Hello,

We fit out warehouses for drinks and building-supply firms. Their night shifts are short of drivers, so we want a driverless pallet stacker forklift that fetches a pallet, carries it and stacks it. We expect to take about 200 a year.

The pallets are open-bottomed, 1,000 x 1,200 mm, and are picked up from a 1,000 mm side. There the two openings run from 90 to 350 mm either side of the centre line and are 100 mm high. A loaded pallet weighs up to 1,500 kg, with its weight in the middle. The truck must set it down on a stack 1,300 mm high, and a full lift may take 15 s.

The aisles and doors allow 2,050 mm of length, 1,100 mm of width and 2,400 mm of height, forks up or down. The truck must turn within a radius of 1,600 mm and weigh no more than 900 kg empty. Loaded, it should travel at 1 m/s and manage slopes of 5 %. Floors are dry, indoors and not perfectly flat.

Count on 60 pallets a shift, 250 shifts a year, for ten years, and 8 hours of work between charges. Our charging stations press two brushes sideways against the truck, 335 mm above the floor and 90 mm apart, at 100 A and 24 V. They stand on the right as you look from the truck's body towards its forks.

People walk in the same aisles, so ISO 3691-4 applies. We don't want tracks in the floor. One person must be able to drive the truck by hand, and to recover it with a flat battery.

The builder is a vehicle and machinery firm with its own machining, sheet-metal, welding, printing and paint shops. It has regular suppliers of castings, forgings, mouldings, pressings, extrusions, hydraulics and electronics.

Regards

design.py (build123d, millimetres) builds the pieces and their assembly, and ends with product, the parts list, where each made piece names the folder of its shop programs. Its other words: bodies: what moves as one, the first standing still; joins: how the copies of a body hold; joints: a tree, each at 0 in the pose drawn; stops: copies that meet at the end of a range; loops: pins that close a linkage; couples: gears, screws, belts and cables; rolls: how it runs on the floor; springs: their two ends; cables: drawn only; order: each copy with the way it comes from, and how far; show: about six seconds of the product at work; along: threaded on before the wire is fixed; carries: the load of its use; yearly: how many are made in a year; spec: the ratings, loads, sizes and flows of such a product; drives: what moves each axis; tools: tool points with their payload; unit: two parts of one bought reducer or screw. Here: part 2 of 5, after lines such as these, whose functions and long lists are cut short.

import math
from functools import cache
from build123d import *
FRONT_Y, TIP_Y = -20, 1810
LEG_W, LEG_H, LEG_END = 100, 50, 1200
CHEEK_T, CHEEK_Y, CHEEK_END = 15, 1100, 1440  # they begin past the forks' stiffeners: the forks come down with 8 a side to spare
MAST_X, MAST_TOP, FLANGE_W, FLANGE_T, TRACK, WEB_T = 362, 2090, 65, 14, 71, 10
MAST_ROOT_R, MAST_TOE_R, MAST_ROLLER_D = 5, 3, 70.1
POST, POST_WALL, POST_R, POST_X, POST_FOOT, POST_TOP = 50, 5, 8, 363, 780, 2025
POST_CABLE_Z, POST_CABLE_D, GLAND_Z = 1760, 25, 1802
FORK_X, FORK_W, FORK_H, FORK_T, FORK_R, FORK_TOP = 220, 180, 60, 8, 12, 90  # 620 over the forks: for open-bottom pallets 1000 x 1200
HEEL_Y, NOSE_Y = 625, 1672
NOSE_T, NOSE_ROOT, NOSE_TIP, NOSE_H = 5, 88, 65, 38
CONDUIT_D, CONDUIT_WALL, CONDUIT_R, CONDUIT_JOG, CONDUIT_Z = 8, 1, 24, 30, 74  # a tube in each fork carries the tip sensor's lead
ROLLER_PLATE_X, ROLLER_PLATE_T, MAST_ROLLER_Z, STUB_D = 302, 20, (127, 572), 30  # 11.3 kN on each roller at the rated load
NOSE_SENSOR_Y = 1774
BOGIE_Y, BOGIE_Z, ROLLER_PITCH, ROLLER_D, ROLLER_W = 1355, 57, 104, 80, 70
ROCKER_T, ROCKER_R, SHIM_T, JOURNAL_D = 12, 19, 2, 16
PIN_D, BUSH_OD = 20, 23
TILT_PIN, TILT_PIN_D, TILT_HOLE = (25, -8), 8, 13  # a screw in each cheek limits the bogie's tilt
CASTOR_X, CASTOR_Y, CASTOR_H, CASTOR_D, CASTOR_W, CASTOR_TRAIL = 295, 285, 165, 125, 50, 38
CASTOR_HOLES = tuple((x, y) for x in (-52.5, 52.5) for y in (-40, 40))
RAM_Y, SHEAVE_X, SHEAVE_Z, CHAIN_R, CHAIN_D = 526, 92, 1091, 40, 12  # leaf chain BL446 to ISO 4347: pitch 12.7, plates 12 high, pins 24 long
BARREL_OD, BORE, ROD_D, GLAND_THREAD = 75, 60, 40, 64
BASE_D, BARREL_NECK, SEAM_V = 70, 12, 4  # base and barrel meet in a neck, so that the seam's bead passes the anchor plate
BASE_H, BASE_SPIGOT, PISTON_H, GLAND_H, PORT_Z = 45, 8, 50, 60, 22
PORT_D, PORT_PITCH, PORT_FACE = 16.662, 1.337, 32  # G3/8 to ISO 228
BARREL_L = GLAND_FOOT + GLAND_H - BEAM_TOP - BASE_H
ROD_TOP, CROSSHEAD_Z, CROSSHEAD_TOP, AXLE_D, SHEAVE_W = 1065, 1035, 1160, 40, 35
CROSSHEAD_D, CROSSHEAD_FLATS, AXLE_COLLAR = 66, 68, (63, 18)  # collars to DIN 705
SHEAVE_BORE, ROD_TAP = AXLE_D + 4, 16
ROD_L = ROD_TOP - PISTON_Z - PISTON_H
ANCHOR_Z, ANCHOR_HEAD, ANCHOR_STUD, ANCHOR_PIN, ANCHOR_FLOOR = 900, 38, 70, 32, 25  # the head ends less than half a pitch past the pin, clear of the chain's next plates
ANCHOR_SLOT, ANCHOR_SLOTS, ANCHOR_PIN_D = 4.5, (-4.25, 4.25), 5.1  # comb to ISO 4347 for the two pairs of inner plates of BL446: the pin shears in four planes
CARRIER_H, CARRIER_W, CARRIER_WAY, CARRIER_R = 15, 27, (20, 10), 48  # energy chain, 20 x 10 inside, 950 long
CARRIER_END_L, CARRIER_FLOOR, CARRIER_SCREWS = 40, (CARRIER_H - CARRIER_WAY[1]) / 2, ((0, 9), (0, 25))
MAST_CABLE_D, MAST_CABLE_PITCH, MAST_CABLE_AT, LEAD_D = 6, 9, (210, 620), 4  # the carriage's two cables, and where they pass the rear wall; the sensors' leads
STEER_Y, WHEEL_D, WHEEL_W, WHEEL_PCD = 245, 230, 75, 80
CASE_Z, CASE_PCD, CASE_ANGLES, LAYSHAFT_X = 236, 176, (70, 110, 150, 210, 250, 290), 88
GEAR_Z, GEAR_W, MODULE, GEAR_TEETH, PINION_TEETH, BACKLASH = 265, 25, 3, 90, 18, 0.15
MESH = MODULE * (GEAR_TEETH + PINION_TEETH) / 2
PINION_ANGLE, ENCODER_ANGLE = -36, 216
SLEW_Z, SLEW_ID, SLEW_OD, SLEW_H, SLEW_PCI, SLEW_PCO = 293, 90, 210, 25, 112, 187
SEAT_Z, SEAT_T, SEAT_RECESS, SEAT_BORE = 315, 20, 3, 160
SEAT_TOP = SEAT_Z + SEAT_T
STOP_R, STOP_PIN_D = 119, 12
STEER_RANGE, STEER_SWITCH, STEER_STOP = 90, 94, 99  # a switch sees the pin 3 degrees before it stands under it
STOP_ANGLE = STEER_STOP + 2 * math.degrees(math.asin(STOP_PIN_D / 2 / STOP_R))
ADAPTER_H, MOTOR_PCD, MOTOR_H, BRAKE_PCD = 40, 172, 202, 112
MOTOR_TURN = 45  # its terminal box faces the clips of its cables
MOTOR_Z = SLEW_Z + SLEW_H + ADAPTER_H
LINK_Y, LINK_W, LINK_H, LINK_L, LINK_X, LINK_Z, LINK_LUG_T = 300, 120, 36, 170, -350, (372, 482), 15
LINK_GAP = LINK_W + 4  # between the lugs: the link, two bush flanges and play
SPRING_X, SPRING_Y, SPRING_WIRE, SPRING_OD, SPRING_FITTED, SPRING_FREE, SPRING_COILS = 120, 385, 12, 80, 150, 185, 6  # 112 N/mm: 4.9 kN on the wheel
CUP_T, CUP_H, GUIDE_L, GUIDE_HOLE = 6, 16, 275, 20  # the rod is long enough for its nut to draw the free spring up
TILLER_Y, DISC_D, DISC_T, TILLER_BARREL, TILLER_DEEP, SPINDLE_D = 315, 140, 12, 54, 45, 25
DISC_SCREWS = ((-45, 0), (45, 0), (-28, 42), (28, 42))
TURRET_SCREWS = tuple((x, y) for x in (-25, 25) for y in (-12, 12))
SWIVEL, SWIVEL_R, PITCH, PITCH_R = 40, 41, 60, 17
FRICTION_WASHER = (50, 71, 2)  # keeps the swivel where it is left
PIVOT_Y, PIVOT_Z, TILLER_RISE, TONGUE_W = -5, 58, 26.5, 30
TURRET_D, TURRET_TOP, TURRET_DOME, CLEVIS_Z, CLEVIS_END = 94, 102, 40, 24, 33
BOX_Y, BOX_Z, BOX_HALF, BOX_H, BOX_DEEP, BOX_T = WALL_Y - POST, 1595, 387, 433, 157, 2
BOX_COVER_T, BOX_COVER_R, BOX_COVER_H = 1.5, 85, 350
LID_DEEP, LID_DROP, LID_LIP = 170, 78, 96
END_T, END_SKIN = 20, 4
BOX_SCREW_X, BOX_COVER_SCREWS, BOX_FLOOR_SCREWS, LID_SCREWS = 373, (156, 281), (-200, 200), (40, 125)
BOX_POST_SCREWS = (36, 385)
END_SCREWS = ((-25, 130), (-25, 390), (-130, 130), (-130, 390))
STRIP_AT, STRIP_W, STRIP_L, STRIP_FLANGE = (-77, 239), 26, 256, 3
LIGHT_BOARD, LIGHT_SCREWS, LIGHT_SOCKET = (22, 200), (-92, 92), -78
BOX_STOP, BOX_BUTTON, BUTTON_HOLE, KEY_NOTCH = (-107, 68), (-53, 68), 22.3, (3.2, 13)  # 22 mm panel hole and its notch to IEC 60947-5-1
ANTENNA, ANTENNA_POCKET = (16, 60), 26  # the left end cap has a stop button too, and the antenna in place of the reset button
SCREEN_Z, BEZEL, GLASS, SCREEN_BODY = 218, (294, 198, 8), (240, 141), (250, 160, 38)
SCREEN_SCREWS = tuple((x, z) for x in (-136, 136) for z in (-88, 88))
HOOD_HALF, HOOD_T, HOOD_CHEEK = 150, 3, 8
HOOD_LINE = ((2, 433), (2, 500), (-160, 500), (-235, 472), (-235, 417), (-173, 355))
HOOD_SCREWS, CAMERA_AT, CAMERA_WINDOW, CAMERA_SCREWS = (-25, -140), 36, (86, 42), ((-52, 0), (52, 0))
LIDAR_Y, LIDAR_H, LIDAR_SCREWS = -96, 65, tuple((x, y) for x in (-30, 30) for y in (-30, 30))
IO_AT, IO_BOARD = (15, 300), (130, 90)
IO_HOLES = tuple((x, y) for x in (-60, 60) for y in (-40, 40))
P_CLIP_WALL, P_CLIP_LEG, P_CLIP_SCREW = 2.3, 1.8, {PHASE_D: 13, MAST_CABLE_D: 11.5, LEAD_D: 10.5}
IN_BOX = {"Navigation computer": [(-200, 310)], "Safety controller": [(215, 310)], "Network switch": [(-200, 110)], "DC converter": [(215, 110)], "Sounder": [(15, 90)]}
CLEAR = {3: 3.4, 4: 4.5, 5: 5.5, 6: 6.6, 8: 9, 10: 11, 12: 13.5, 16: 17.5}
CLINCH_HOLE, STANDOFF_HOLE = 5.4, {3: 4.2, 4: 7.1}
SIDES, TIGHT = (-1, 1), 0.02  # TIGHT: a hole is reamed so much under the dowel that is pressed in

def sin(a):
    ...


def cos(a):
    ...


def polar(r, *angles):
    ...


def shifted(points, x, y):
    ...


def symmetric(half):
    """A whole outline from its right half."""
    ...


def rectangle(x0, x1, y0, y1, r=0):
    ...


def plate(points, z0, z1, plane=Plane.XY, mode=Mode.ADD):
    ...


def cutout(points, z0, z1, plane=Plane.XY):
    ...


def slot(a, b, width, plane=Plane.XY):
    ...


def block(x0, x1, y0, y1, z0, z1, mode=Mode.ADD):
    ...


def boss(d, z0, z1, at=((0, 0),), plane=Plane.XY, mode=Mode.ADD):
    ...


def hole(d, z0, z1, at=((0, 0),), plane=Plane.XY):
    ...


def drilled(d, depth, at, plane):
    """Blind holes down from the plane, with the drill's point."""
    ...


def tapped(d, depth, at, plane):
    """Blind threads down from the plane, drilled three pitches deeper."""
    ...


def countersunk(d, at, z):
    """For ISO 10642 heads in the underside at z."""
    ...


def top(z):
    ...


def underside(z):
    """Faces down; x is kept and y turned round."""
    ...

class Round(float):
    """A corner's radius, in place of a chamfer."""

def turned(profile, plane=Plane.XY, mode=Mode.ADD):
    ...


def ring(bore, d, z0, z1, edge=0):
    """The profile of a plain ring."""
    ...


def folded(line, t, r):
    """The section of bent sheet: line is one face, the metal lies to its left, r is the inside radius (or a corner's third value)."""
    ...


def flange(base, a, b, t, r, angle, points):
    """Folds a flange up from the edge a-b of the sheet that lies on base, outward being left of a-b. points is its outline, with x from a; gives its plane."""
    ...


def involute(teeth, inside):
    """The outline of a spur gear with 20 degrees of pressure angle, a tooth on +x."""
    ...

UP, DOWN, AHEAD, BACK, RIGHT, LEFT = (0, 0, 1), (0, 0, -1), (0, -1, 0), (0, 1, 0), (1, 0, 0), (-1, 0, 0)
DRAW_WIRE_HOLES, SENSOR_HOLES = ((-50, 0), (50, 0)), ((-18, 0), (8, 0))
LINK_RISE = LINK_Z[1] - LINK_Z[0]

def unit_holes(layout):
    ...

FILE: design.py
def make_fork_tip():
    """Drawn on its top face, z downward."""
    t, bend, long = NOSE_T, 2 * NOSE_T, TIP_Y - NOSE_Y
    a, b = (NOSE_TIP - bend + 2, long - bend - 7), (NOSE_ROOT - bend, 0)
    side, end = math.dist(a, b), NOSE_TIP - bend - 4
    with BuildPart() as part:
        plate([(0, 0), b, a, (end, a[1]), (end, long - bend), (0, long - bend)], 0, t)
        flange(Plane.XY, a, b, t, t, 90, [(0, 0), (side, 0), (side, FORK_H - bend - 2), (side - 50, FORK_H - bend - 6), (-14, NOSE_H - bend), (-14, 3), (0, 3)])
        face = flange(Plane.XY, (0, long - bend), (end, long - bend), t, t, 90, [(0, 0), (end, 0), (end, 3), (end + 7, 3), (end + 7, NOSE_H - bend), (0, NOSE_H - bend)])
        mirror(about=Plane.YZ)
        hole(12, 0, t, [(0, 11)], face)  # the sensor looks through
        hole(4, 0, t, [(0, NOSE_SENSOR_Y - NOSE_Y + u) for u, _ in SENSOR_HOLES])
    return part.part


# ---- Bogies
ROCKER_X = ROLLER_W / 2 + SHIM_T
AXLE_DROP = BOGIE_Z - ROLLER_D / 2
CLIP_GROOVE = {5: (4.8, 0.7), 20: (19, 1.3), 25: (23.9, 1.3), 40: (37.5, 1.85)}  # DIN 471


def grooved(d, z, play):
    """The corners of a circlip's groove from z up."""
    floor, wide = CLIP_GROOVE[d]
    return [(d - play, z), (floor, z), (floor, z + wide), (d - play, z + wide)]


def clipped_pin(grip):
    """A pin with a circlip just outside each end of grip."""
    d, end = PIN_D - 0.04, grip / 2 + 5
    return [(0, -end), (d, -end, 1), *grooved(PIN_D, -grip / 2 - 1.3, 0.04), *grooved(PIN_D, grip / 2, 0.04), (d, end, 1), (0, end)]


def make_rocker():
    with BuildPart() as part:
        plate(symmetric([(ROLLER_PITCH / 2 + ROCKER_R, -AXLE_DROP - ROCKER_R, 17), (ROLLER_PITCH / 2 + ROCKER_R, -2, 17), (0, ROCKER_R + 3, 50)]), -ROCKER_T / 2, ROCKER_T / 2)
        hole(PIN_D + 0.05, -ROCKER_T / 2, ROCKER_T / 2)
        hole(JOURNAL_D, -ROCKER_T / 2, ROCKER_T / 2, [(s * ROLLER_PITCH / 2, -AXLE_DROP) for s in SIDES])
        hole(TILT_HOLE, -ROCKER_T / 2, ROCKER_T / 2, [TILT_PIN])
    return part.part


AXLE_END = ROCKER_X + ROCKER_T - 0.5
ROLLER_AXLE = [(0, -AXLE_END), (JOURNAL_D + 0.04, -AXLE_END, 0.8), (JOURNAL_D + 0.04, -ROCKER_X), (20.01, -ROCKER_X, 0.5), (20.01, ROCKER_X, 0.5), (JOURNAL_D + 0.04, ROCKER_X), (JOURNAL_D + 0.04, AXLE_END, 0.8), (0, AXLE_END)]
BOGIE_GRIP, LINK_GRIP = LEG_W + 2 * CHEEK_T + 1, LINK_GAP + 2 * LINK_LUG_T + 1
BOGIE_PIN, LINK_PIN = clipped_pin(BOGIE_GRIP), clipped_pin(LINK_GRIP)


def round_piece(profile):
    with BuildPart() as part:
        turned(profile)
    return part.part


def make_roller_axle():
    return round_piece(ROLLER_AXLE)


def make_bogie_pin():
    return round_piece(BOGIE_PIN)


# ---- Lift cylinder, crosshead and chain anchors
OIL_POOL_D, OIL_POOL_Z = 40, BASE_H + BASE_SPIGOT - 1  # lets the oil under the seated piston
CYLINDER_BASE = [(0, -20), (23.9, -20, 1), (23.9, 0), (BASE_D, 0, 1), (BASE_D, BASE_H, SEAM_V), (BORE - 0.3, BASE_H), (BORE - 0.3, BASE_H + BASE_SPIGOT, 1),
                 (OIL_POOL_D, BASE_H + BASE_SPIGOT), (OIL_POOL_D, OIL_POOL_Z), (0, OIL_POOL_Z)]
THREAD_L, THREAD_RELIEF, SEAL_LEAD = 24, 5, 3
BARREL = [(BORE, 0), (BASE_D, 0, SEAM_V), (BASE_D, BARREL_NECK), (BARREL_OD, BARREL_NECK + 5), (BARREL_OD, BARREL_L), (GLAND_THREAD, BARREL_L), (GLAND_THREAD, BARREL_L - THREAD_L - 2), (GLAND_THREAD + 0.5, BARREL_L - THREAD_L - 2),
          (GLAND_THREAD + 0.5, BARREL_L - THREAD_L - 2 - THREAD_RELIEF), (GLAND_THREAD - 2, BARREL_L - THREAD_L - 2 - THREAD_RELIEF), (BORE, BARREL_L - THREAD_L - 2 - THREAD_RELIEF - SEAL_LEAD)]
VENT_Z = BARREL_L - GLAND_H - 6
GLAND_TOP = GLAND_H + 14
GLAND = [(ROD_D + 1, 0), (BORE - 0.3, 0, 1), (BORE - 0.3, GLAND_H - THREAD_L), (GLAND_THREAD, GLAND_H - THREAD_L + 2.15), (GLAND_THREAD, GLAND_H - THREAD_RELIEF), (BORE - 0.3, GLAND_H - THREAD_RELIEF),
         (BORE - 0.3, GLAND_H), (BARREL_OD, GLAND_H), (BARREL_OD, GLAND_TOP, 1), (50, GLAND_TOP, 0.5), (50, GLAND_TOP - 7), (44, GLAND_TOP - 7, 0.5), (44, GLAND_TOP - 49), (ROD_D + 1, GLAND_TOP - 49)]
SEAL_GROOVE, GUIDE_GROOVE = (BORE - 10, 8, 16), (BORE - 5, 24, 34)  # floor, from, to
PISTON_D = BORE - 0.4
PISTON = [(0, 0), (PISTON_D, 0, 1.5), *[p for floor, a, b in (SEAL_GROOVE, GUIDE_GROOVE) for p in ((PISTON_D, a), (floor, a), (floor, b), (PISTON_D, b))], (PISTON_D, PISTON_H, 1), (0, PISTON_H)]
ROD_STUD = 26
RAM_ROD = [(0, -ROD_STUD), (20, -ROD_STUD, 2), (20, -5), (16.5, -5), (16.5, 0), (ROD_D - 0.04, 0, 1), (ROD_D - 0.04, ROD_L, 2), (0, ROD_L)]
CROSSHEAD_H, CROSSHEAD_SOCKET, CROSSHEAD_CAP = CROSSHEAD_TOP - CROSSHEAD_Z, ROD_TOP - CROSSHEAD_Z, 26
CROSSHEAD = [(ROD_D + 0.02, 0, 1), (CROSSHEAD_D, 0, 2), (CROSSHEAD_D, CROSSHEAD_H - CROSSHEAD_CAP), (76, CROSSHEAD_H - CROSSHEAD_CAP + 5), (76, CROSSHEAD_H, 4), (14, CROSSHEAD_H), (14, CROSSHEAD_H - 8),
             (CLEAR[8], CROSSHEAD_H - 8), (CLEAR[8], CROSSHEAD_SOCKET), (ROD_D + 0.02, CROSSHEAD_SOCKET)]
SHEAVE_CLIPS = [s * SHEAVE_X + u for s in SIDES for u in (-SHEAVE_W / 2 - 0.3 - CLIP_GROOVE[AXLE_D][1], SHEAVE_W / 2 + 0.3)]
SHEAVE_AXLE_END = SHEAVE_X + SHEAVE_W / 2 + 6
SHEAVE_AXLE = [(0, -SHEAVE_AXLE_END), (AXLE_D - 0.04, -SHEAVE_AXLE_END, 1), *[p for z in SHEAVE_CLIPS for p in grooved(AXLE_D, z, 0.04)], (AXLE_D - 0.04, SHEAVE_AXLE_END, 1), (0, SHEAVE_AXLE_END)]
SHEAVE_TREAD, SHEAVE_RIM, SHEAVE_TRACK = 2 * CHAIN_R - CHAIN_D, 106, 25  # a tread of 5.35 pitches, where ISO 4347 asks for 5
SHEAVE_ROOT_R = 1.5
SHEAVE = [(SHEAVE_BORE, -SHEAVE_W / 2, 0.5), (SHEAVE_RIM, -SHEAVE_W / 2, 1), (SHEAVE_RIM, -SHEAVE_TRACK / 2), *[(SHEAVE_TREAD, s * SHEAVE_TRACK / 2, Round(SHEAVE_ROOT_R)) for s in SIDES],
          (SHEAVE_RIM, SHEAVE_TRACK / 2), (SHEAVE_RIM, SHEAVE_W / 2, 1), (SHEAVE_BORE, SHEAVE_W / 2, 0.5)]
ANCHOR = [(0, -ANCHOR_STUD), (16, -ANCHOR_STUD, 1.5), (16, -4), (13, -4), (13, 0), (28, 0, 1), (28, ANCHOR_HEAD, 1), (0, ANCHOR_HEAD)]
ANCHOR_GRIP = 28.3


def make_cylinder_base():
    port = Plane.XZ.offset(PORT_FACE)
    with BuildPart() as part:
        turned(CYLINDER_BASE)
        tapped(10, 15, [(0, 0)], underside(-20))
        drilled(10, BASE_H + BASE_SPIGOT - PORT_Z, [(0, 0)], top(BASE_H + BASE_SPIGOT))
        hole(26, 0, 5, [(0, PORT_Z)], port)
        drilled(15.25, PORT_FACE + 2, [(0, PORT_Z)], port)
        hole(PORT_D, -14, 0, [(0, PORT_Z)], port)
    return part.part


def make_cylinder_barrel():
    with BuildPart() as part:
        turned(BARREL)
        hole(3, 0, BARREL_OD, [(0, VENT_Z)], Plane.XZ)  # vents the rod's side
    return part.part


def make_cylinder_gland():
    with BuildPart() as part:
        turned(GLAND)
        drilled(5, 7, polar(30, 0, 180), top(GLAND_TOP))  # for a pin spanner
    return part.part


def make_piston():
    with BuildPart() as part:
        turned(PISTON)
        tapped(20, ROD_STUD + 4, [(0, 0)], top(PISTON_H))
    return part.part


def make_piston_rod():
    with BuildPart() as part:
        turned(RAM_ROD)
        tapped(8, ROD_TAP, [(0, 0)], top(ROD_L))
    return part.part


def make_crosshead():
    with BuildPart() as part:
        turned(CROSSHEAD)
        with Locations((0, 0, CROSSHEAD_H - CROSSHEAD_CAP / 2)), PolarLocations(CROSSHEAD_FLATS / 2 + 5, 6):
            Box(10, CROSSHEAD_FLATS / 2 / cos(30), CROSSHEAD_CAP, mode=Mode.SUBTRACT)
        hole(AXLE_D, -40, 40, [(0, SHEAVE_Z - CROSSHEAD_Z)], Plane.YZ)
    return part.part


def make_sheave_axle():
    with BuildPart() as part:
        turned(SHEAVE_AXLE)
        hole(CLEAR[8], -AXLE_D, AXLE_D, plane=Plane.XZ)
    return part.part


def make_sheave():
    return round_piece(SHEAVE)


def make_chain_anchor():
    with BuildPart() as part:
        turned(ANCHOR)
        for x in ANCHOR_SLOTS:
            block(x - ANCHOR_SLOT / 2, x + ANCHOR_SLOT / 2, -15, 15, ANCHOR_FLOOR, ANCHOR_HEAD, Mode.SUBTRACT)
        hole(ANCHOR_PIN_D, -15, 15, [(0, ANCHOR_PIN)], Plane.YZ)
    return part.part


# ---- Suspension and steering
PINION_AT, ENCODER_AT = polar(MESH, PINION_ANGLE, ENCODER_ANGLE)
GEARMOTOR_HOLES, ENCODER_HOLES = polar(50, 45, 135, 225, 315), polar(38, 45, 135, 225, 315)
SWITCH_SPOTS, STOP_SPOTS = polar(STOP_R, 180 - STEER_SWITCH, 180, 180 + STEER_SWITCH), polar(STOP_R, 180 - STOP_ANGLE, 180 + STOP_ANGLE)
OUTER_HOLES = polar(SLEW_PCO / 2, *range(0, 360, 30))
GEAR_HOLES, ADAPTER_HOLES = polar(SLEW_PCI / 2, *range(30, 360, 60)), polar(SLEW_PCI / 2, *range(0, 360, 60))
CASE_HOLES, MOTOR_HOLES, BRAKE_HOLES = polar(CASE_PCD / 2, *CASE_ANGLES), polar(MOTOR_PCD / 2, 45, 135, 225, 315), polar(BRAKE_PCD / 2, 90, 210, 330)
SPRING_AT = (SPRING_X, SPRING_Y - STEER_Y)
SEAT_OUTLINE = [(-222, -140, 45), (186, -150, 25), (186, 188, 45), (40, 188, 30), (-40, 140, 30), (-222, 140, 15)]


def make_drive_seat():
    with BuildPart() as part:
        plate(SEAT_OUTLINE, 0, SEAT_T)
        hole(SEAT_BORE, 0, SEAT_T)
        hole(SLEW_OD + 0.05, 0, SEAT_RECESS)  # pilots the slewing ring
        hole(8, 0, SEAT_T, OUTER_HOLES)
        hole(60.05, 0, SEAT_T, [PINION_AT])
        hole(6, 0, SEAT_T, shifted(GEARMOTOR_HOLES, *PINION_AT))
        hole(36.05, 0, SEAT_T, [ENCODER_AT])
        hole(5, 0, SEAT_T, shifted(ENCODER_HOLES, *ENCODER_AT))
        hole(STOP_PIN_D - TIGHT, 0, SEAT_T, STOP_SPOTS)
        hole(12, 0, SEAT_T, SWITCH_SPOTS)  # M12 x 1
        hole(16, 0, SEAT_T, [SPRING_AT])
    return part.part


def make_seat_cheek():
    foot = SEAT_TOP - LINK_Z[0]
    with BuildPart() as part:
        plate([(-30, foot), (48, foot), (28, LINK_RISE + 28, 22), (-30, LINK_RISE + 28, 22)], 0, LINK_LUG_T)
        hole(PIN_D, 0, LINK_LUG_T, [(0, 0), (0, LINK_RISE)])
    return part.part


def make_suspension_link():
    with BuildPart() as part:
        block(-22, LINK_L + 22, -LINK_H / 2, LINK_H / 2, -LINK_W / 2, LINK_W / 2)
        hole(BUSH_OD, -LINK_W / 2, LINK_W / 2, [(0, 0), (LINK_L, 0)])
    return part.part


def make_link_pin():
    return round_piece(LINK_PIN)


SPRING_CUP = [(GUIDE_HOLE, 0), (SPRING_OD + 4, 0, 1), (SPRING_OD + 4, CUP_T, 1), (SPRING_OD - 2 * SPRING_WIRE - 2, CUP_T), (SPRING_OD - 2 * SPRING_WIRE - 2, CUP_H, 2), (GUIDE_HOLE, CUP_H)]


def make_spring_cup():
    return round_piece(SPRING_CUP)


def make_suspension_spring():
    return round_piece(ring(SPRING_OD - 2 * SPRING_WIRE, SPRING_OD, 0, SPRING_FITTED))


GEAR_TIP, PINION_TIP = MODULE * (GEAR_TEETH + 2), MODULE * (PINION_TEETH + 2)
GEAR_SEAT = SLEW_Z - GEAR_Z
RING_GEAR = [(70, 0, 1), (GEAR_TIP, 0), (GEAR_TIP, GEAR_W), (136, GEAR_W), (136, GEAR_SEAT), (SLEW_ID - 0.04, GEAR_SEAT), (SLEW_ID - 0.04, GEAR_SEAT + 5, 1), (70, GEAR_SEAT + 5, 1)]
PINION_W, PINION_H, PINION_BORE, KEY_W, KEYWAY_TO = 26, 44, 22, 6, 13.8  # key to DIN 6885
PINION = [(PINION_BORE, 0, 0.5), (PINION_TIP, 0), (PINION_TIP, PINION_W), (42, PINION_W), (42, PINION_H, 1), (PINION_BORE, PINION_H, 0.5)]
IDLER_W, IDLER_H, IDLER_Z = 14, 30, 272
ENCODER_PINION = [(10, 0), (PINION_TIP, 0), (PINION_TIP, IDLER_W), (34, IDLER_W), (34, IDLER_H, 1), (10, IDLER_H, 0.5)]
ADAPTER = [(70, -5, 1), (SLEW_ID - 0.04, -5, 1), (SLEW_ID - 0.04, 0), (136, 0), (136, 22), (190, 22, 1), (190, ADAPTER_H, 1), (80, ADAPTER_H, 0.5), (80, ADAPTER_H - 5), (70, ADAPTER_H - 5)]
GEAR_SINK, ADAPTER_SINK = 12, 24


def gear_blank(profile, teeth, width):
    """The turned body inside the roots, with the teeth round it."""
    root = MODULE * (teeth - 2.5) - 1
    turned([(min(d, root), *rest) for d, *rest in profile])
    extrude(involute(teeth, root), amount=width, dir=UP)


def make_ring_gear():
    with BuildPart() as part:
        gear_blank(RING_GEAR, GEAR_TEETH, GEAR_W)
        hole(CLEAR[8], 0, GEAR_SEAT, GEAR_HOLES)
        hole(14, 0, GEAR_SINK, GEAR_HOLES)
        hole(10, 0, GEAR_W, CASE_HOLES)
        hole(STOP_PIN_D - TIGHT, 0, GEAR_W, polar(STOP_R, 180))
    return part.part


def make_steering_pinion():
    with BuildPart() as part:
        gear_blank(PINION, PINION_TEETH, PINION_W)
        block(0, KEYWAY_TO, -KEY_W / 2, KEY_W / 2, 0, PINION_H, Mode.SUBTRACT)
        hole(6, 0, 22, [(0, (PINION_W + PINION_H) / 2)], Plane.XZ)
    return part.part


def make_encoder_pinion():
    with BuildPart() as part:
        gear_blank(ENCODER_PINION, PINION_TEETH, IDLER_W)
        hole(6, 0, 18, [(0, (IDLER_W + IDLER_H) / 2)], Plane.XZ)
    return part.part


def make_motor_adapter():
    with BuildPart() as part:
        turned(ADAPTER)
        hole(CLEAR[8], 0, ADAPTER_H, ADAPTER_HOLES)
        hole(14, ADAPTER_H - ADAPTER_SINK, ADAPTER_H, ADAPTER_HOLES)
        hole(8, 22, ADAPTER_H, MOTOR_HOLES, Plane.XY.rotated((0, 0, MOTOR_TURN)))
    return part.part


# ---- Tiller
TILLER_HOUSING = [(28, -TILLER_DEEP, 0.5), (TILLER_BARREL, -TILLER_DEEP, 1), (TILLER_BARREL, 0), (DISC_D, 0, 1), (DISC_D, DISC_T, 3), (28, DISC_T, 0.5)]
SENSOR_SCREWS, SWIVEL_DEEP, SWIVEL_SLOT = polar(22.5, 0, 180), 7, (90 - SWIVEL + 0.7, 2 * SWIVEL - 1.4, 7)
SPINDLE_Z, SPINDLE_T, SPINDLE_FLANGE = DISC_T + FRICTION_WASHER[2], 8, 72
CLIP_Z = -TILLER_DEEP - 1.5 - 1.2 - 1 - 1.2  # under bush flange, wave washer and shim
SPINDLE = [(12, -62, 1), (SPINDLE_D - 0.04, -62, 1), *grooved(SPINDLE_D, CLIP_Z, 0.04), (SPINDLE_D - 0.04, SPINDLE_Z), (SPINDLE_FLANGE, SPINDLE_Z), (SPINDLE_FLANGE, SPINDLE_Z + SPINDLE_T, 0.5), (12, SPINDLE_Z + SPINDLE_T, 2)]
TURRET_SEAT = SPINDLE_Z + SPINDLE_T
TURRET = [(SPINDLE_FLANGE + 0.2, DISC_T + 1, 0.3), (TURRET_D, DISC_T + 1, 1), (TURRET_D, TURRET_TOP, Round(TURRET_DOME)), (0, TURRET_TOP), (0, TURRET_SEAT), (SPINDLE_FLANGE + 0.2, TURRET_SEAT)]
CLEVIS = rectangle(-TONGUE_W / 2 - 0.4, TONGUE_W / 2 + 0.4, -TURRET_D / 2 - 14, CLEVIS_END, 10.5)
PITCH_STOP = (PIVOT_Y + PITCH_R * cos(TILLER_RISE), PIVOT_Z - PITCH_R * sin(TILLER_RISE))


def arc_slot(r, start, span, width, plane):
    with BuildSketch(plane) as sketch:
        SlotArc(Edge.make_three_point_arc(*polar(r, start, start + span / 2, start + span)), width)
    return sketch.sketch


def make_tiller_housing():
    with BuildPart() as part:
        turned(TILLER_HOUSING)
        extrude(arc_slot(SWIVEL_R, *SWIVEL_SLOT, top(DISC_T)), amount=SWIVEL_DEEP, dir=DOWN, mode=Mode.SUBTRACT)  # its ends stop the swivel
        tapped(5, 6.5, [(x, -y) for x, y in DISC_SCREWS], underside(0))
        tapped(3, 8, SENSOR_SCREWS, underside(-TILLER_DEEP))
    return part.part


def make_tiller_spindle():
    with BuildPart() as part:
        turned(SPINDLE)
        hole(CLEAR[5], SPINDLE_Z, SPINDLE_Z + SPINDLE_T, TURRET_SCREWS)
        countersunk(5, TURRET_SCREWS, SPINDLE_Z)
    return part.part


def make_tiller_turret():
    with BuildPart() as part:
        turned(TURRET)
        cutout(CLEVIS, CLEVIS_Z, TURRET_TOP)
        hole(16, TURRET_SEAT, CLEVIS_Z)  # cable way
        tapped(5, 10, TURRET_SCREWS, underside(TURRET_SEAT))
        hole(12 - TIGHT, -50, 50, [(PIVOT_Y, PIVOT_Z)], Plane.YZ)
        hole(8 - TIGHT, -50, 50, [PITCH_STOP], Plane.YZ)
        drilled(6 - TIGHT, 16, [(0, -SWIVEL_R)], underside(DISC_T + 1))
    return part.part


# ---- Control box
def make_box_body():
    """Drawn on its back, y up and z forward."""
    t, bend = BOX_T, 2 * BOX_T
    low, high, deep = 26, BOX_H - t - bend, BOX_DEEP - BOX_COVER_T - 2 * bend
    floor_r, floor_y, edge = 18, BOX_COVER_T + 20, BOX_HALF - bend
    with BuildPart() as part:
        plate([(0, floor_y), (edge - 6, floor_y), (edge - 6, low), (edge, low), (edge, high), (0, high)], 0, t)
        side = flange(Plane.XY, (edge, high), (edge, low), t, t, 90,
                      [(0, 0), (high - low, 0), (high - low, 20), (high - 6, 40), (high - 6, deep - 4, 76), (high - 96, deep - 4), (high - 96, deep), (high - 335, deep), (high - 335, deep - 4), (0, deep - 4)])
        front = flange(side, (high - 335, deep), (high - 96, deep), t, t, 90, [(0, 0), (239, 0), (239, 22, 4), (0, 22, 4)])
        lip = flange(side, (0, 8), (0, deep - 4), t, t, 90, [(0, 0), (deep - 12, 0), (deep - 12, 22, 4), (0, 22, 4)])
        floor = flange(Plane.XY, (edge - 6, floor_y), (0, floor_y), t, floor_r, 90, [(0, 0), (edge - 6, 0), (edge - 6, 36, 4), (0, 36)])
        wall = Plane((BOX_HALF, 0, 0), (0, 0, -1), (1, 0, 0))  # x as the truck's y
        hole(CLINCH_HOLE, 0, t, [(335 - z, edge - BOX_SCREW_X) for z in BOX_COVER_SCREWS], front)
        hole(CLINCH_HOLE, 0, t, [(y - bend - 8, edge - BOX_SCREW_X) for y in LID_SCREWS], lip)
        hole(CLINCH_HOLE, 0, t, [(edge - 6 - BOX_FLOOR_SCREWS[1], 20)], floor)
        hole(CLEAR[4], -t, 0, END_SCREWS, wall)
        hole(STANDOFF_HOLE[3], -t, 0, [(STRIP_AT[0], STRIP_AT[1] + z) for z in LIGHT_SCREWS], wall)
        hole(16, -t, 0, [(STRIP_AT[0], STRIP_AT[1] + LIGHT_SOCKET)], wall)
        extrude(slot(BOX_STOP, BOX_BUTTON, 54, wall), amount=t, dir=LEFT, mode=Mode.SUBTRACT)
        hole(CLEAR[5], 0, t, [(POST_X, z) for z in BOX_POST_SCREWS])
        hole(POST_CABLE_D, 0, t, [(POST_X, POST_CABLE_Z - BOX_Z)])
        mirror(about=Plane.YZ)
        hole(STANDOFF_HOLE[4], 0, t, unit_holes(IN_BOX))
        hole(STANDOFF_HOLE[3], 0, t, shifted(IO_HOLES, *IO_AT))
        hole(5, 0, t, shifted([(0, 0), *polar(11, *range(0, 360, 60))], *IN_BOX["Sounder"][0]))
    return part.part

def make_box_cover():
    front = Plane.XZ.offset(BOX_DEEP)
    with BuildPart() as part:
        plate(folded([(-BOX_DEEP, BOX_COVER_H), (-BOX_DEEP, 0), (-22, 0)], BOX_COVER_T, BOX_COVER_R - BOX_COVER_T), -BOX_HALF + 0.5, BOX_HALF - 0.5, Plane.YZ)
        w, h, _ = SCREEN_BODY
        cutout(rectangle(-w / 2 - 1, w / 2 + 1, SCREEN_Z - h / 2 - 1, SCREEN_Z + h / 2 + 1, 2), -BOX_COVER_T, 0, front)
        hole(CLEAR[4], -BOX_COVER_T, 0, shifted(SCREEN_SCREWS, 0, SCREEN_Z), front)
        hole(CLEAR[5], -BOX_COVER_T, 0, [(s * BOX_SCREW_X, z) for s in SIDES for z in BOX_COVER_SCREWS], front)
        hole(CLEAR[5], 0, BOX_COVER_T, [(x, -40) for x in BOX_FLOOR_SCREWS])
    return part.part


LID_LINE = [(0, BOX_H), (-LID_DEEP, BOX_H), (-LID_DEEP, BOX_H - LID_DROP), (-BOX_DEEP - 2, BOX_H - LID_LIP)]
HOOD_FEET = [(s * (HOOD_HALF - HOOD_CHEEK / 2), y) for s in SIDES for y in HOOD_SCREWS]


def make_box_lid():
    with BuildPart() as part:
        plate(folded(LID_LINE, BOX_T, BOX_T), -BOX_HALF + 0.5, BOX_HALF - 0.5, Plane.YZ)
        hole(CLEAR[5], BOX_H - BOX_T, BOX_H, [(s * BOX_SCREW_X, -y) for s in SIDES for y in LID_SCREWS])
        hole(CLEAR[4], BOX_H - BOX_T, BOX_H, HOOD_FEET)
        hole(50, BOX_H - BOX_T, BOX_H, [(0, LIDAR_Y)])
    return part.part


STRIP_ENDS = [(STRIP_AT[0], STRIP_AT[1] + s * (STRIP_L - STRIP_W) / 2) for s in SIDES]
END_OUTLINE = [(0, -5, 28), (0, BOX_H, 3), (-LID_DEEP, BOX_H, 4), (-LID_DEEP, BOX_H - LID_DROP, 6), (-BOX_DEEP - 6, BOX_H - LID_LIP, 6), (-BOX_DEEP - 6, -5, BOX_COVER_R + 6)]
STOP_POCKET, BUTTON_POCKET, END_PILOT = 54, 38, 3.4
ANTENNA_ENDS = shifted([(0, s * (ANTENNA[1] - ANTENNA[0]) / 2) for s in SIDES], *BOX_BUTTON)


def end_cap(s):
    """Its inner face lies on z = 0, its outer one toward s."""
    deep = END_T - END_SKIN
    with BuildPart() as part:
        plate(END_OUTLINE, *sorted((0, s * END_T)))
        extrude(slot(*STRIP_ENDS, STRIP_W), amount=END_T, dir=(0, 0, s), mode=Mode.SUBTRACT)
        extrude(slot(*STRIP_ENDS, STRIP_W + 2 * STRIP_FLANGE + 0.4), amount=deep, dir=(0, 0, s), mode=Mode.SUBTRACT)
        drilled(END_PILOT, 14, [(x, -s * y) for x, y in END_SCREWS], underside(0) if s > 0 else top(0))
        hole(BUTTON_HOLE, 0, s * END_T, [BOX_STOP])
        hole(STOP_POCKET, 0, s * deep, [BOX_STOP])
        if s > 0:
            hole(BUTTON_HOLE, 0, END_T, [BOX_BUTTON])
            hole(BUTTON_POCKET, 0, deep, [BOX_BUTTON])
        else:
            extrude(slot(*ANTENNA_ENDS, ANTENNA_POCKET), amount=deep, dir=DOWN, mode=Mode.SUBTRACT)
    return part.part


def make_left_end_cap():
    return end_cap(-1)


def make_right_end_cap():
    return end_cap(1)


def make_light_strip():
    ends = [(0, s * (STRIP_L - STRIP_W) / 2) for s in SIDES]
    with BuildPart() as part:
        extrude(slot(*ends, STRIP_W + 2 * STRIP_FLANGE), amount=3, dir=DOWN)
        extrude(slot(*ends, STRIP_W - 0.4), amount=END_SKIN + 1, dir=UP)
    return part.part


def make_light_board():
    w, h = LIGHT_BOARD
    with BuildPart() as part:
        plate(rectangle(-w / 2, w / 2, -h / 2, h / 2), 0, 1.6)
        hole(3.2, 0, 1.6, [(0, y) for y in LIGHT_SCREWS])
    return part.part


def make_signal_board():
    w, h = IO_BOARD
    with BuildPart() as part:
        plate(rectangle(-w / 2, w / 2, -h / 2, h / 2), 0, 1.6)
        hole(3.2, 0, 1.6, IO_HOLES)
    return part.part


CAMERA_FACE = Plane((0, HOOD_LINE[4][0] + CAMERA_AT * cos(45), HOOD_LINE[4][1] - CAMERA_AT * sin(45)), (1, 0, 0), (0, -1, -1))


def make_hood():
    with BuildPart() as part:
        plate(folded(HOOD_LINE, HOOD_T, 4), HOOD_CHEEK - HOOD_HALF, HOOD_HALF - HOOD_CHEEK, Plane.YZ)
        roof = HOOD_LINE[1][1]
        hole(CLEAR[4], roof - HOOD_T, roof, shifted(LIDAR_SCREWS, 0, LIDAR_Y))
        hole(18, roof - HOOD_T, roof, [(0, LIDAR_Y)])
        w, h = CAMERA_WINDOW
        cutout(rectangle(-w / 2, w / 2, -h / 2, h / 2, 5), -HOOD_T - 1, 1, CAMERA_FACE)
        hole(CLEAR[4], -HOOD_T - 1, 1, CAMERA_SCREWS, CAMERA_FACE)
    return part.part


def make_hood_cheek():
    with BuildPart() as part:
        plate([HOOD_LINE[0], *[(*p, 7) for p in HOOD_LINE[1:-1]], HOOD_LINE[-1], (-LID_DEEP - 1, HOOD_LINE[-1][1] + 2), (-LID_DEEP - 1, BOX_H)], -HOOD_CHEEK / 2, HOOD_CHEEK / 2)
        tapped(4, 10, [(y, 0) for y in HOOD_SCREWS], Plane.XZ.offset(-BOX_H))
    return part.part


# ---- Standard parts
CAP_HEAD = {3: 5.5, 4: 7, 5: 8.5, 6: 10, 8: 13, 10: 16, 12: 18}
BUTTON_HEAD = {3: (5.7, 1.65), 4: (7.6, 2.2), 5: (9.5, 2.75), 6: (10.5, 3.3)}
SCREWS = {  # standard, thread, length
    "Castor screw": ("ISO4762", 10, 20), "Bumper screw": ("ISO4762", 10, 35), "Scanner screw": ("ISO4762", 5, 25), "Scanner cap screw": ("ISO7380", 4, 10),
    "Slewing screw": ("ISO4762", 8, 30), "Ring gear screw": ("ISO4762", 8, 30), "Adapter screw": ("ISO4762", 8, 30), "Gearbox screw": ("ISO4762", 10, 45),
    "Wheel screw": ("ISO4762", 10, 30), "Motor screw": ("ISO4762", 8, 30), "Brake screw": ("ISO4762", 6, 70), "Gearmotor screw": ("ISO4762", 6, 20),
    "Encoder screw": ("ISO4762", 5, 12), "Pinion set screw": ("ISO4026", 6, 10), "Encoder set screw": ("ISO4026", 6, 12),
    "Mast stop screw": ("ISO4762", 8, 25), "Junction screw": ("ISO7380", 4, 10), "Mast roller screw": ("ISO4762", 12, 25), "Cylinder screw": ("ISO10642", 10, 50), "Crosshead screw": ("ISO4762", 8, 100), "Pump screw": ("ISO4762", 10, 14),
    "Draw-wire screw": ("ISO4762", 6, 16), "Energy chain screw": ("ISO7380", 4, 8), "Tip sensor screw": ("ISO4762", 4, 30), "Pallet camera screw": ("ISO7380", 5, 10),
    "Post screw": ("ISO4762", 6, 12), "Battery screw": ("ISO4762", 6, 12), "Panel screw": ("ISO7380", 6, 12), "Panel unit screw": ("ISO7380", 5, 10),
    "Charging screw": ("ISO4762", 8, 30), "Contact screw": ("ISO4762", 8, 90), "Deck screw": ("ISO7380", 5, 12), "Disc screw": ("ISO7380", 5, 10),
    "Turret screw": ("ISO10642", 5, 16), "Angle sensor screw": ("ISO4762", 3, 25), "Front cover screw": ("ISO7380", 5, 10),
    "Box screw": ("ISO7380", 5, 8), "End cap screw": ("TAPPING", 4.2, 13), "Light board screw": ("ISO7380", 3, 6), "Signal board screw": ("ISO7380", 3, 6),
    "Box unit screw": ("ISO7380", 4, 10), "Box cover screw": ("ISO7380", 4, 8), "Screen screw": ("ISO7380", 4, 6), "Lid screw": ("ISO7380", 4, 8),
    "Hood screw": ("ISO7380", 4, 10), "Lidar screw": ("ISO7380", 4, 10), "Camera screw": ("ISO7380", 4, 10),
    "Strap screw": ("ISO7380", 4, 10), "Cover pin screw": ("ISO7380", 5, 20), "Clip screw": ("ISO7380", 5, 8), "Mast clip screw": ("ISO7380", 5, 8),
    "Tilt stop screw": ("ISO4762", TILT_PIN_D, 25), "Isolator screw": ("ISO7380", 5, 12), "Socket screw": ("ISO7380", 5, 12), "Safety encoder screw": ("ISO4762", 4, 8), "Collar set screw": ("ISO4026", 10, 12),
}


def hexagon(flats, z0, z1, mode=Mode.ADD):
    plate(polar(flats / 2 / cos(30), *range(0, 360, 60)), z0, z1, mode=mode)


@cache
def make_screw(standard, d, length):
    shank = [(0, -length), (d, -length, min(0.6, 0.12 * d))]
    with BuildPart() as part:
        if standard == "ISO4762":
            turned([*shank, (d, 0), (CAP_HEAD[d], 0), (CAP_HEAD[d], d, d / 10), (0, d)])
            hexagon(0.8 * d, 0.45 * d, d, Mode.SUBTRACT)
        elif standard == "ISO7380":
            head, high = BUTTON_HEAD[d]
            turned([*shank, (d, 0), (head, 0), (head, 0.15 * high), (0.9 * head, 0.4 * high), (0.7 * head, 0.72 * high), (0.45 * head, high), (0, high)])
            hexagon(0.6 * d, 0.4 * high, high, Mode.SUBTRACT)
        elif standard == "ISO10642":
            turned([*shank, (d, -0.62 * d), (2.24 * d, 0), (0, 0)])
            hexagon(0.6 * d, -0.44 * d, 0, Mode.SUBTRACT)
        elif standard == "ISO4026":
            turned([*shank, (d, 0), (0, 0)])
            hexagon(0.5 * d, -0.55 * d, 0, Mode.SUBTRACT)
        else:
            turned([(0, -length), (0.8, -length), (d, 0.8 * d - length), (d, 0), (8, 0), (8, 2), (5.2, 3.5), (0, 3.5)])
            block(-2, 2, -0.5, 0.5, 1.6, 3.5, Mode.SUBTRACT)
            block(-0.5, 0.5, -2, 2, 1.6, 3.5, Mode.SUBTRACT)
    return part.part


@cache
def make_nut(d, flats, high, insert=0):
    with BuildPart() as part:
        hexagon(flats, 0, high)
        if insert:
            turned([(d, high), (0.94 * flats, high), (0.94 * flats, high + insert, 1.7), (d, high + insert)])
        hole(d, 0, high)
    return part.part


@cache
def make_ring(bore, d, high):
    return round_piece(ring(bore, d, 0, high))


@cache
def make_dowel(d, length):
    return round_piece([(0, 0), (d, 0, d / 10), (d, length, d / 10), (0, length)])


@cache
def make_circlip(d):
    floor, wide = CLIP_GROOVE[d]
    lug, back = {5: (2.5, 1.1), 20: (4, 2.6), 25: (4.4, 3), 40: (6, 4.4)}[d]
    inner, gap = floor / 2, 0.16 * d
    with BuildPart() as part:
        with BuildSketch():
            with Locations((0, 0.2 * back)):
                Circle(inner + 0.8 * back)
            with Locations((0, -0.6 * inner)):
                Rectangle(gap + 2 * lug, inner + lug, align=(Align.CENTER, Align.MAX))
            Circle(inner + lug, mode=Mode.INTERSECT)
            Circle(inner, mode=Mode.SUBTRACT)
            Rectangle(gap, 2 * d, align=(Align.CENTER, Align.MAX), mode=Mode.SUBTRACT)
            with GridLocations(gap + lug, 0, 2, 1), Locations((0, -inner - 0.3 * lug)):
                Circle(lug / 5, mode=Mode.SUBTRACT)
        extrude(amount=wide - 0.1)
    return part.part


@cache
def make_flanged_bush(d):
    return round_piece([(d, -15), (d + 3, -15, 0.5), (d + 3, 0), (d + 10, 0), (d + 10, 1.5), (d, 1.5)])


def make_anchor_pin():
    d = ANCHOR_PIN_D - 0.05
    return round_piece([(0, -2), (8, -2, 0.4), (8, 0), (d, 0), *grooved(5, ANCHOR_GRIP, 5 - d), (d, ANCHOR_GRIP + 3, 0.5), (0, ANCHOR_GRIP + 3)])


def make_clinch_nut():
    return round_piece([(4, -0.9), (CLINCH_HOLE, -0.9), (CLINCH_HOLE, 0), (7.9, 0), (7.9, 2), (4, 2)])


def make_p_clip(d):
    # The cable runs along y; band and rubber lining are drawn as one
    r, end = d / 2 + P_CLIP_WALL, P_CLIP_SCREW[d] + 6
    with BuildPart() as part:
        boss(2 * r, -6, 6, [(0, r)], Plane.XZ)
        plate([(0, -6), (end, -6, 4.8), (end, 6, 4.8), (0, 6)], 0, P_CLIP_LEG)
        hole(d, -6, 6, [(0, r)], Plane.XZ)
        hole(5.3, 0, P_CLIP_LEG, [(P_CLIP_SCREW[d], 0)])
    return part.part


def make_energy_chain_bracket():
    """The chain is pinned in its cheeks at y = 0, and the cables are tied to its comb."""
    with BuildPart() as part:
        plate([(0, 0), (CARRIER_END_L, 0), (CARRIER_END_L, CARRIER_FLOOR), (26, CARRIER_FLOOR), (16, CARRIER_H), (0, CARRIER_H)], -CARRIER_W / 2, CARRIER_W / 2, Plane.YZ)
        block(-CARRIER_WAY[0] / 2, CARRIER_WAY[0] / 2, 0, CARRIER_END_L, CARRIER_FLOOR, CARRIER_H, Mode.SUBTRACT)
        with Locations((0, CARRIER_END_L, 0)), GridLocations(MAST_CABLE_PITCH, 0, 3, 1):
            Box(3, 14, CARRIER_H, mode=Mode.SUBTRACT)
        hole(CLEAR[4], 0, CARRIER_FLOOR, CARRIER_SCREWS)
    return part.part


CABLE_LUG_T, CABLE_LUG_TUBE, CABLE_LUG_END = 2, 9, 27


def make_cable_lug():
    """Its tube points along x."""
    neck = CABLE_LUG_END - 13
    with BuildPart() as part:
        plate([(-7, -7, 6.9), (7, -7), (neck + 1, -3), (neck + 1, 3), (7, 7), (-7, 7, 6.9)], 0, CABLE_LUG_T)
        boss(CABLE_LUG_TUBE, neck, CABLE_LUG_END, [(0, CABLE_LUG_TUBE / 2 + 0.1)], Plane.YZ)
        hole(7, neck + 1, CABLE_LUG_END, [(0, CABLE_LUG_TUBE / 2 + 0.1)], Plane.YZ)
        hole(8.4, 0, CABLE_LUG_T)
    return part.part


DROP_NUT_H = 19


def make_drop_nut():
    with BuildPart() as part:
        turned([(0, 0), (34.5, 0), (34.5, 2.4), (23, 5), (23, DROP_NUT_H, 1.7), (0, DROP_NUT_H)])
        hexagon(24, 0, 16)
        hole(16, 0, DROP_NUT_H)
    return part.part


def make_axle_collar():
    d, w = AXLE_COLLAR
    with BuildPart() as part:
        turned(ring(AXLE_D, d, -w / 2, w / 2, 1))
        hole(10, 0, d / 2, plane=Plane.YZ)
    return part.part


def make_wave_washer():
    """As fitted, 1.2 high; it is 2.5 high when free."""
    wave = lambda r: Edge.make_spline([(*polar(r, a)[0], 0.4 + 0.4 * cos(3 * a)) for a in range(0, 360, 10)], periodic=True)
    with BuildPart() as part:
        extrude(Face.make_surface_from_curves(wave(12.65), wave(17.5)), amount=0.4, dir=UP)
    return part.part


def make_piston_seal():
    """As fitted: its lips, 6 apart when free, are squeezed to the groove's 5."""
    floor = SEAL_GROOVE[0]
    return round_piece([(floor + 0.4, 0), (BORE - 0.4, 0), (BORE, 5.7), (BORE - 1.2, 7), (floor + 7, 7), (floor + 5, 3.8), (floor + 3, 7), (floor + 1.2, 7), (floor, 5.7)])


def make_piston_guide_ring():
    with BuildPart() as part:
        turned(ring(GUIDE_GROOVE[0], BORE - 0.2, 0, 9.7))
        block(0, BORE, -1.5, 1.5, 0, 9.7, Mode.SUBTRACT)
    return part.part


def make_wiper():
    return round_piece([(43, 0), (50, 0), (50, 7), (45, 7), (42, 10), (ROD_D, 10), (ROD_D, 9), (43, 5)])


def make_cable_gland():
    with BuildPart() as part:
        turned([(6, -8), (12, -8), (12, 5.5), (16.8, 5.5), (16.8, 17), (12, 22), (6, 22)])
        hexagon(15, 0, 3.5)
        hole(6, 0, 4)
    return part.part


@cache
def make_grommet(d, panel):
    """The panel lies under z = 0."""
    return round_piece([(d - 3, 2, 0.5), (d + 6, 2, 0.8), (d + 6, 0), (d, 0), (d, -panel), (d + 2, -panel), (d - 1, -panel - 2), (d - 3, -panel - 2)])


def make_conduit_bush():
    """The tube lies under z = 0."""
    bore = CONDUIT_D - 2 * CONDUIT_WALL
    return round_piece([(LEAD_D + 0.4, -8), (bore, -8, 0.3), (bore, 0), (CONDUIT_D - 0.5, 0), (CONDUIT_D - 0.5, 2), (LEAD_D + 0.4, 2, Round(1))])


def make_guide_rod():
    return round_piece([(0, -GUIDE_L), (16, -GUIDE_L, 0.6), (16, 0), (0, 0)])


def make_mount_foot():
    return round_piece([(0, -9), (10, -9, 1), (10, 0), (49, 0), (49, 2), (0, 2)])


def make_mount_rubber():
    return round_piece([(0, 2), (50, 2), (50, 18), (15, 18), (15, 9), (0, 9)])


def make_mount_head():
    return round_piece([(0, 9), (15, 9), (15, 18), (49, 18), (49, 20), (10, 20), (10, 10), (0, 10)])


# ---- Bought running gear
def make_roller_hub():
    w, seat, d = ROLLER_W / 2, ROLLER_W / 2 - 14, 47 - TIGHT
    return round_piece([(d, -w, 0.5), (60, -w), (60, w), (d, w, 0.5), (d, seat), (41, seat), (41, -seat), (d, -seat)])


def make_roller_tread():
    return round_piece(ring(60, ROLLER_D, -ROLLER_W / 2, ROLLER_W / 2, 2.5))


CASTOR_AXLE = Plane.YZ.shift_origin((0, CASTOR_TRAIL, CASTOR_D / 2 - CASTOR_H))


def make_castor_plate():
    with BuildPart() as part:
        plate(rectangle(-67.5, 67.5, -55, 55, 12), -8, 0)
        turned([(0, -8), (92, -8), (92, -16, 3), (24, -16), (24, -30.2), (40, -30.2), (40, -35), (0, -35)])  # upper race and king pin
        hole(CLEAR[10], -8, 0, CASTOR_HOLES)
    return part.part


def make_castor_fork():
    axle = CASTOR_D / 2 - CASTOR_H
    with BuildPart() as part:
        turned([(24.1, -30), (92, -30, 3), (92, -16.05, 3), (24.1, -16.05)])
        for s in SIDES:
            plate([(-32, -28), (32, -28), (CASTOR_TRAIL + 24, axle - 18, 16), (CASTOR_TRAIL - 16, axle - 18, 16)], *sorted((s * 28, s * 34)), Plane.YZ)
        boss(20, -40, 40, plane=CASTOR_AXLE)
    return part.part


def make_castor_wheel():
    w = CASTOR_W / 2
    with BuildPart() as part:
        turned([(20.1, -27.7), (52, -27.7), (52, -10), (92, -10), (96, -w), (CASTOR_D, -w, 4), (CASTOR_D, w, 4), (96, w), (92, 10), (52, 10), (52, 27.7), (20.1, 27.7)], CASTOR_AXLE)
    return part.part


def make_mast_roller_stub():
    """About the roller plate's outer face; shims behind its shoulder set the side play."""
    nose = MAST_X - WEB_T / 2 - ROLLER_PLATE_X - ROLLER_PLATE_T - 0.6
    with BuildPart() as part:
        turned([(0, -19.5), (STUB_D - 0.02, -19.5, 1), (STUB_D - 0.02, 0), (48, 0), (48, 9.9), (40, 9.9), (40, 28.1), (48, 28.1), (48, 32.5), (30, 32.5), (20, nose), (0, nose)])
        hole(12, -19.5, 8)
    return part.part


def make_mast_roller():
    return round_piece([(40.05, 10), (MAST_ROLLER_D, 10, 2), (MAST_ROLLER_D, 33, 3), (49, 33), (49, 28), (40.05, 28)])


# ---- Bought drive
WHEEL_AXIS = Plane.YZ.shift_origin((0, 0, WHEEL_D / 2))
WHEEL_HOLES = polar(WHEEL_PCD / 2, *range(18, 360, 72))


def slewing_track(side):
    """The V of the crossed rollers, on the outer ring (1) or the inner (-1)."""
    pitch, half = 147.5, 7
    return [(pitch + side * 0.5, SLEW_H), (pitch + side * 0.5, SLEW_H / 2 + half), (pitch + 2 * half + max(side, 0) * 0.1, SLEW_H / 2), (pitch + side * 0.5, SLEW_H / 2 - half), (pitch + side * 0.5, 0)]


def make_slewing_outer_ring():
    with BuildPart() as part:
        turned([(SLEW_OD, 0, 1.2), (SLEW_OD, SLEW_H, 1.2), *slewing_track(1)])
        hole(CLEAR[8], 0, SLEW_H, OUTER_HOLES)
        hole(14, 0, 8.6, OUTER_HOLES)
    return part.part


def make_slewing_inner_ring():
    with BuildPart() as part:
        turned([(SLEW_ID, 0, 1.2), (SLEW_ID, SLEW_H, 1.2), *slewing_track(-1)])
        hole(8, 0, SLEW_H, GEAR_HOLES + ADAPTER_HOLES)
    return part.part


def make_gearbox_housing():
    lay = [(LAYSHAFT_X, 0)]
    with BuildPart() as part:
        boss(200, CASE_Z, GEAR_Z)
        boss(162, CASE_Z, GEAR_Z - 4, lay)
        boss(69.96, GEAR_Z, GEAR_Z + 5)
        plate(rectangle(40, 122, -46, 46, 18), WHEEL_D / 2, CASE_Z)
        turned([(0, 40), (144, 40, 4), (144, 108, 4), (80, 122), (0, 122)], WHEEL_AXIS)
        boss(14, 46, 54, [(80, 205)], Plane.XZ)  # filler plug and breather
        hole(148, CASE_Z + 5, CASE_Z + 20, lay)
        hole(30.1, CASE_Z + 5, GEAR_Z + 5)
        hole(42.1, CASE_Z + 22.9, CASE_Z + 30.1)
        hole(25.1, 150, CASE_Z + 5, lay)
        turned([(0, 40), (35.2, 40), (35.2, 44), (72, 44), (72, 62), (128, 62), (128, 101), (52, 101), (52, 117), (0, 117)], WHEEL_AXIS, Mode.SUBTRACT)
        hole(CLEAR[10], CASE_Z, GEAR_Z, CASE_HOLES)
    return part.part


MOTOR_SHAFT = 86


def make_gearbox_input():
    floor = MOTOR_Z - MOTOR_SHAFT - 3  # the motor's shaft stays clear of it
    with BuildPart() as part:
        turned([(0, CASE_Z + 5.1), (29, CASE_Z + 5.1), (29, CASE_Z + 20), (30, CASE_Z + 20), (30, 302), (20, 302, 0.5), (20, floor), (0, floor)])
        boss(42, CASE_Z + 23, CASE_Z + 30)  # its bearing in the housing
        block(0, 12.8, -3, 3, floor, 302, Mode.SUBTRACT)
    return part.part


def make_gearbox_layshaft():
    # Helical wheel and spiral bevel pinion, drawn to their pitch faces
    return round_piece([(0, 158), (18, 158), (24, 177), (25, 179), (25, CASE_Z + 5.1), (146, CASE_Z + 5.1), (146, CASE_Z + 19.9), (0, CASE_Z + 19.9)])


def make_gearbox_output():
    """Wheel flange, shaft and crown wheel, along z."""
    with BuildPart() as part:
        turned([(0, 7), (44.96, 7, 1), (44.96, 20), (105, 20), (105, 38), (35, 38), (35, 62.1), (124, 62.1), (124, 75), (88, 78), (88, 72), (34, 72), (34, 100.9), (25, 100.9), (25, 116), (0, 116)])
        hole(10, 20, 38, WHEEL_HOLES)
    return part.part


def make_drive_wheel_hub():
    w = WHEEL_W / 2
    with BuildPart() as part:
        turned([(45, 6, 1), (150, 6), (168, -w + 6), (168, -w), (186, -w), (186, w), (168, w), (162, 20), (45, 20, 1)])
        hole(CLEAR[10], 6, 20, WHEEL_HOLES)
    return part.part


def make_drive_wheel_tread():
    return round_piece(ring(186, WHEEL_D, -WHEEL_W / 2, WHEEL_W / 2, 5))


TERMINAL_BOX, OUTLET_R = (-104, -60, -38, 38, 42, 96), 92  # the cables leave it upward
BRAKE_H, SAFETY_ENCODER_H, SAFETY_ENCODER_HOLES = 57.4, 28, polar(31, 90, 270)


def make_traction_motor():
    with BuildPart() as part:
        turned([(20.1, -4), (79.96, -4, 1), (79.96, 0), (190, 0), (190, 12, 2), (150, 12), (150, 34), (138, 34), (138, 168), (150, 168), (150, MOTOR_H, 4), (20.1, MOTOR_H),
                (20.1, 172), (91, 172), (91, 30), (20.1, 30)])
        with Locations((0, 0, 101)), PolarLocations(71, 24):
            Box(8, 4, 134)  # cooling ribs
        block(*TERMINAL_BOX)
        hole(CLEAR[8], 0, 12, MOTOR_HOLES)
        hole(6, MOTOR_H - 16, MOTOR_H, BRAKE_HOLES)
    return part.part


def make_traction_rotor():
    end = MOTOR_H + BRAKE_H + 20
    with BuildPart() as part:
        turned([(0, -MOTOR_SHAFT), (19.98, -MOTOR_SHAFT, 1), (19.98, 30.1), (30, 30.1), (30, 42), (90, 42), (90, 160), (30, 160), (30, 171.9), (19.98, 171.9), (19.98, MOTOR_H + 34, 1),
                (11.98, MOTOR_H + 34), (11.98, end, 0.5), (0, end)])
        for z0, z1 in ((-84, -59), (MOTOR_H + 10, MOTOR_H + 28)):
            block(0, 12.5, -2.99, 2.99, z0, z1)  # keys
        block(0, 7.5, -1.99, 1.99, end - 16, end - 2)
    return part.part


def make_brake_body():
    with BuildPart() as part:
        boss(128, 0, 9)
        turned([(0, 18.1), (128, 18.1), (128, 25), (120, 25), (120, 25.3), (128, 25.3), (128, BRAKE_H, 1.3), (0, BRAKE_H)])
        boss(10, 0, 20, BRAKE_HOLES)
        hole(38, 0, BRAKE_H)
        hole(6.4, 0, BRAKE_H, BRAKE_HOLES)
        hole(4, BRAKE_H - 9, BRAKE_H, SAFETY_ENCODER_HOLES)
    return part.part


def make_brake_disc():
    with BuildPart() as part:
        turned([(20, 9.3), (95, 9.3), (95, 17.8), (34, 17.8), (34, 29), (20, 29)])
        block(0, 12.8, -3, 3, 9, 29, Mode.SUBTRACT)
    return part.part


def make_brake_release_lever():
    """A yoke on two pivots in the brake's body. Its handle points to -y; latched up, it holds the brake open."""
    inner, outer, z = 65, 69, 35
    with BuildPart() as part:
        turned(ring(2 * inner, 2 * outer, z - 7, z + 7))
        split(bisect_by=Plane.XZ.offset(-7))
        for s in SIDES:
            boss(8, s * 64, s * (outer + 3), [(0, z)], Plane.YZ)
        turned([(0, inner + 1), (8, inner + 1), (8, 90), (18, 90, 2), (18, 115, 4), (0, 115)], Plane.XZ.shift_origin((0, 0, z)))
    return part.part


def make_safety_encoder():
    """Screwed on the back of the brake."""
    with BuildPart() as part:
        turned([(20.1, 0), (50, 0), (50, SAFETY_ENCODER_H, 2), (0, SAFETY_ENCODER_H), (0, 23), (20.1, 23), (20.1, 14.1), (26.1, 14.1), (26.1, 7.9), (20.1, 7.9)])
        for s in SIDES:
            plate(rectangle(-8, 8, s * 20, s * 37, 4), 0, 2)
        hole(CLEAR[4], 0, 2, SAFETY_ENCODER_HOLES)
    return part.part


def make_safety_encoder_hub():
    with BuildPart() as part:
        turned([(12, 1, 0.5), (20, 1), (20, 8), (26, 8), (26, 14), (20, 14), (20, 21), (12, 21)])
        block(0, 7.8, -2, 2, 1, 21, Mode.SUBTRACT)
    return part.part


GEARMOTOR_H = 232


def make_steering_gearmotor():
    with BuildPart() as part:
        plate(rectangle(-45, 45, -45, 45, 8), 0, 10)
        turned([(0, -4), (60, -4, 0.5), (60, 10), (84, 10), (84, 98, 4), (0, 98)])
        plate(rectangle(-30, 30, -30, 30, 9), 98, 204)
        turned([(0, 204), (56, 204), (56, GEARMOTOR_H, 3), (0, GEARMOTOR_H)])  # encoder
        turned([(0, -4), (22.1, -4), (22.1, 20), (40.1, 20), (40.1, 40.1), (0, 40.1)], mode=Mode.SUBTRACT)
        hole(CLEAR[6], 0, 10, GEARMOTOR_HOLES)
    return part.part


def make_gearmotor_shaft():
    end = GEAR_Z - SEAT_TOP
    with BuildPart() as part:
        turned([(0, end), (21.98, end, 1), (21.98, 20.05), (40, 20.05), (40, 40), (0, 40)])
        block(0, 13.5, -2.99, 2.99, end + 4, end + 36)  # key 6 x 6 x 32
    return part.part


def make_steering_encoder():
    with BuildPart() as part:
        plate(rectangle(-33, 33, -33, 33, 5), 0, 5)
        turned([(0, -12), (36, -12, 0.5), (36, 5), (58, 5), (58, 55, 3), (0, 55)])
        turned([(0, -12), (10.1, -12), (10.1, 10), (20.1, 10), (20.1, 16.1), (0, 16.1)], mode=Mode.SUBTRACT)
        hole(CLEAR[5], 0, 5, ENCODER_HOLES)
    return part.part


def make_encoder_shaft():
    end = IDLER_Z - SEAT_TOP
    with BuildPart() as part:
        turned([(0, end), (9.98, end, 0.5), (9.98, 10.05), (20, 10.05), (20, 16), (0, 16)])
        block(-5, 5, -6, -4.5, end, end + IDLER_H, Mode.SUBTRACT)  # flat for the set screw
    return part.part


@cache
def make_barrel_sensor(d, reach, behind):
    with BuildPart() as part:
        turned([(0, -reach), (d, -reach, 0.5), (d, behind, 1), (0, behind)])
        hexagon(d + 5, 0, 4)
    return part.part
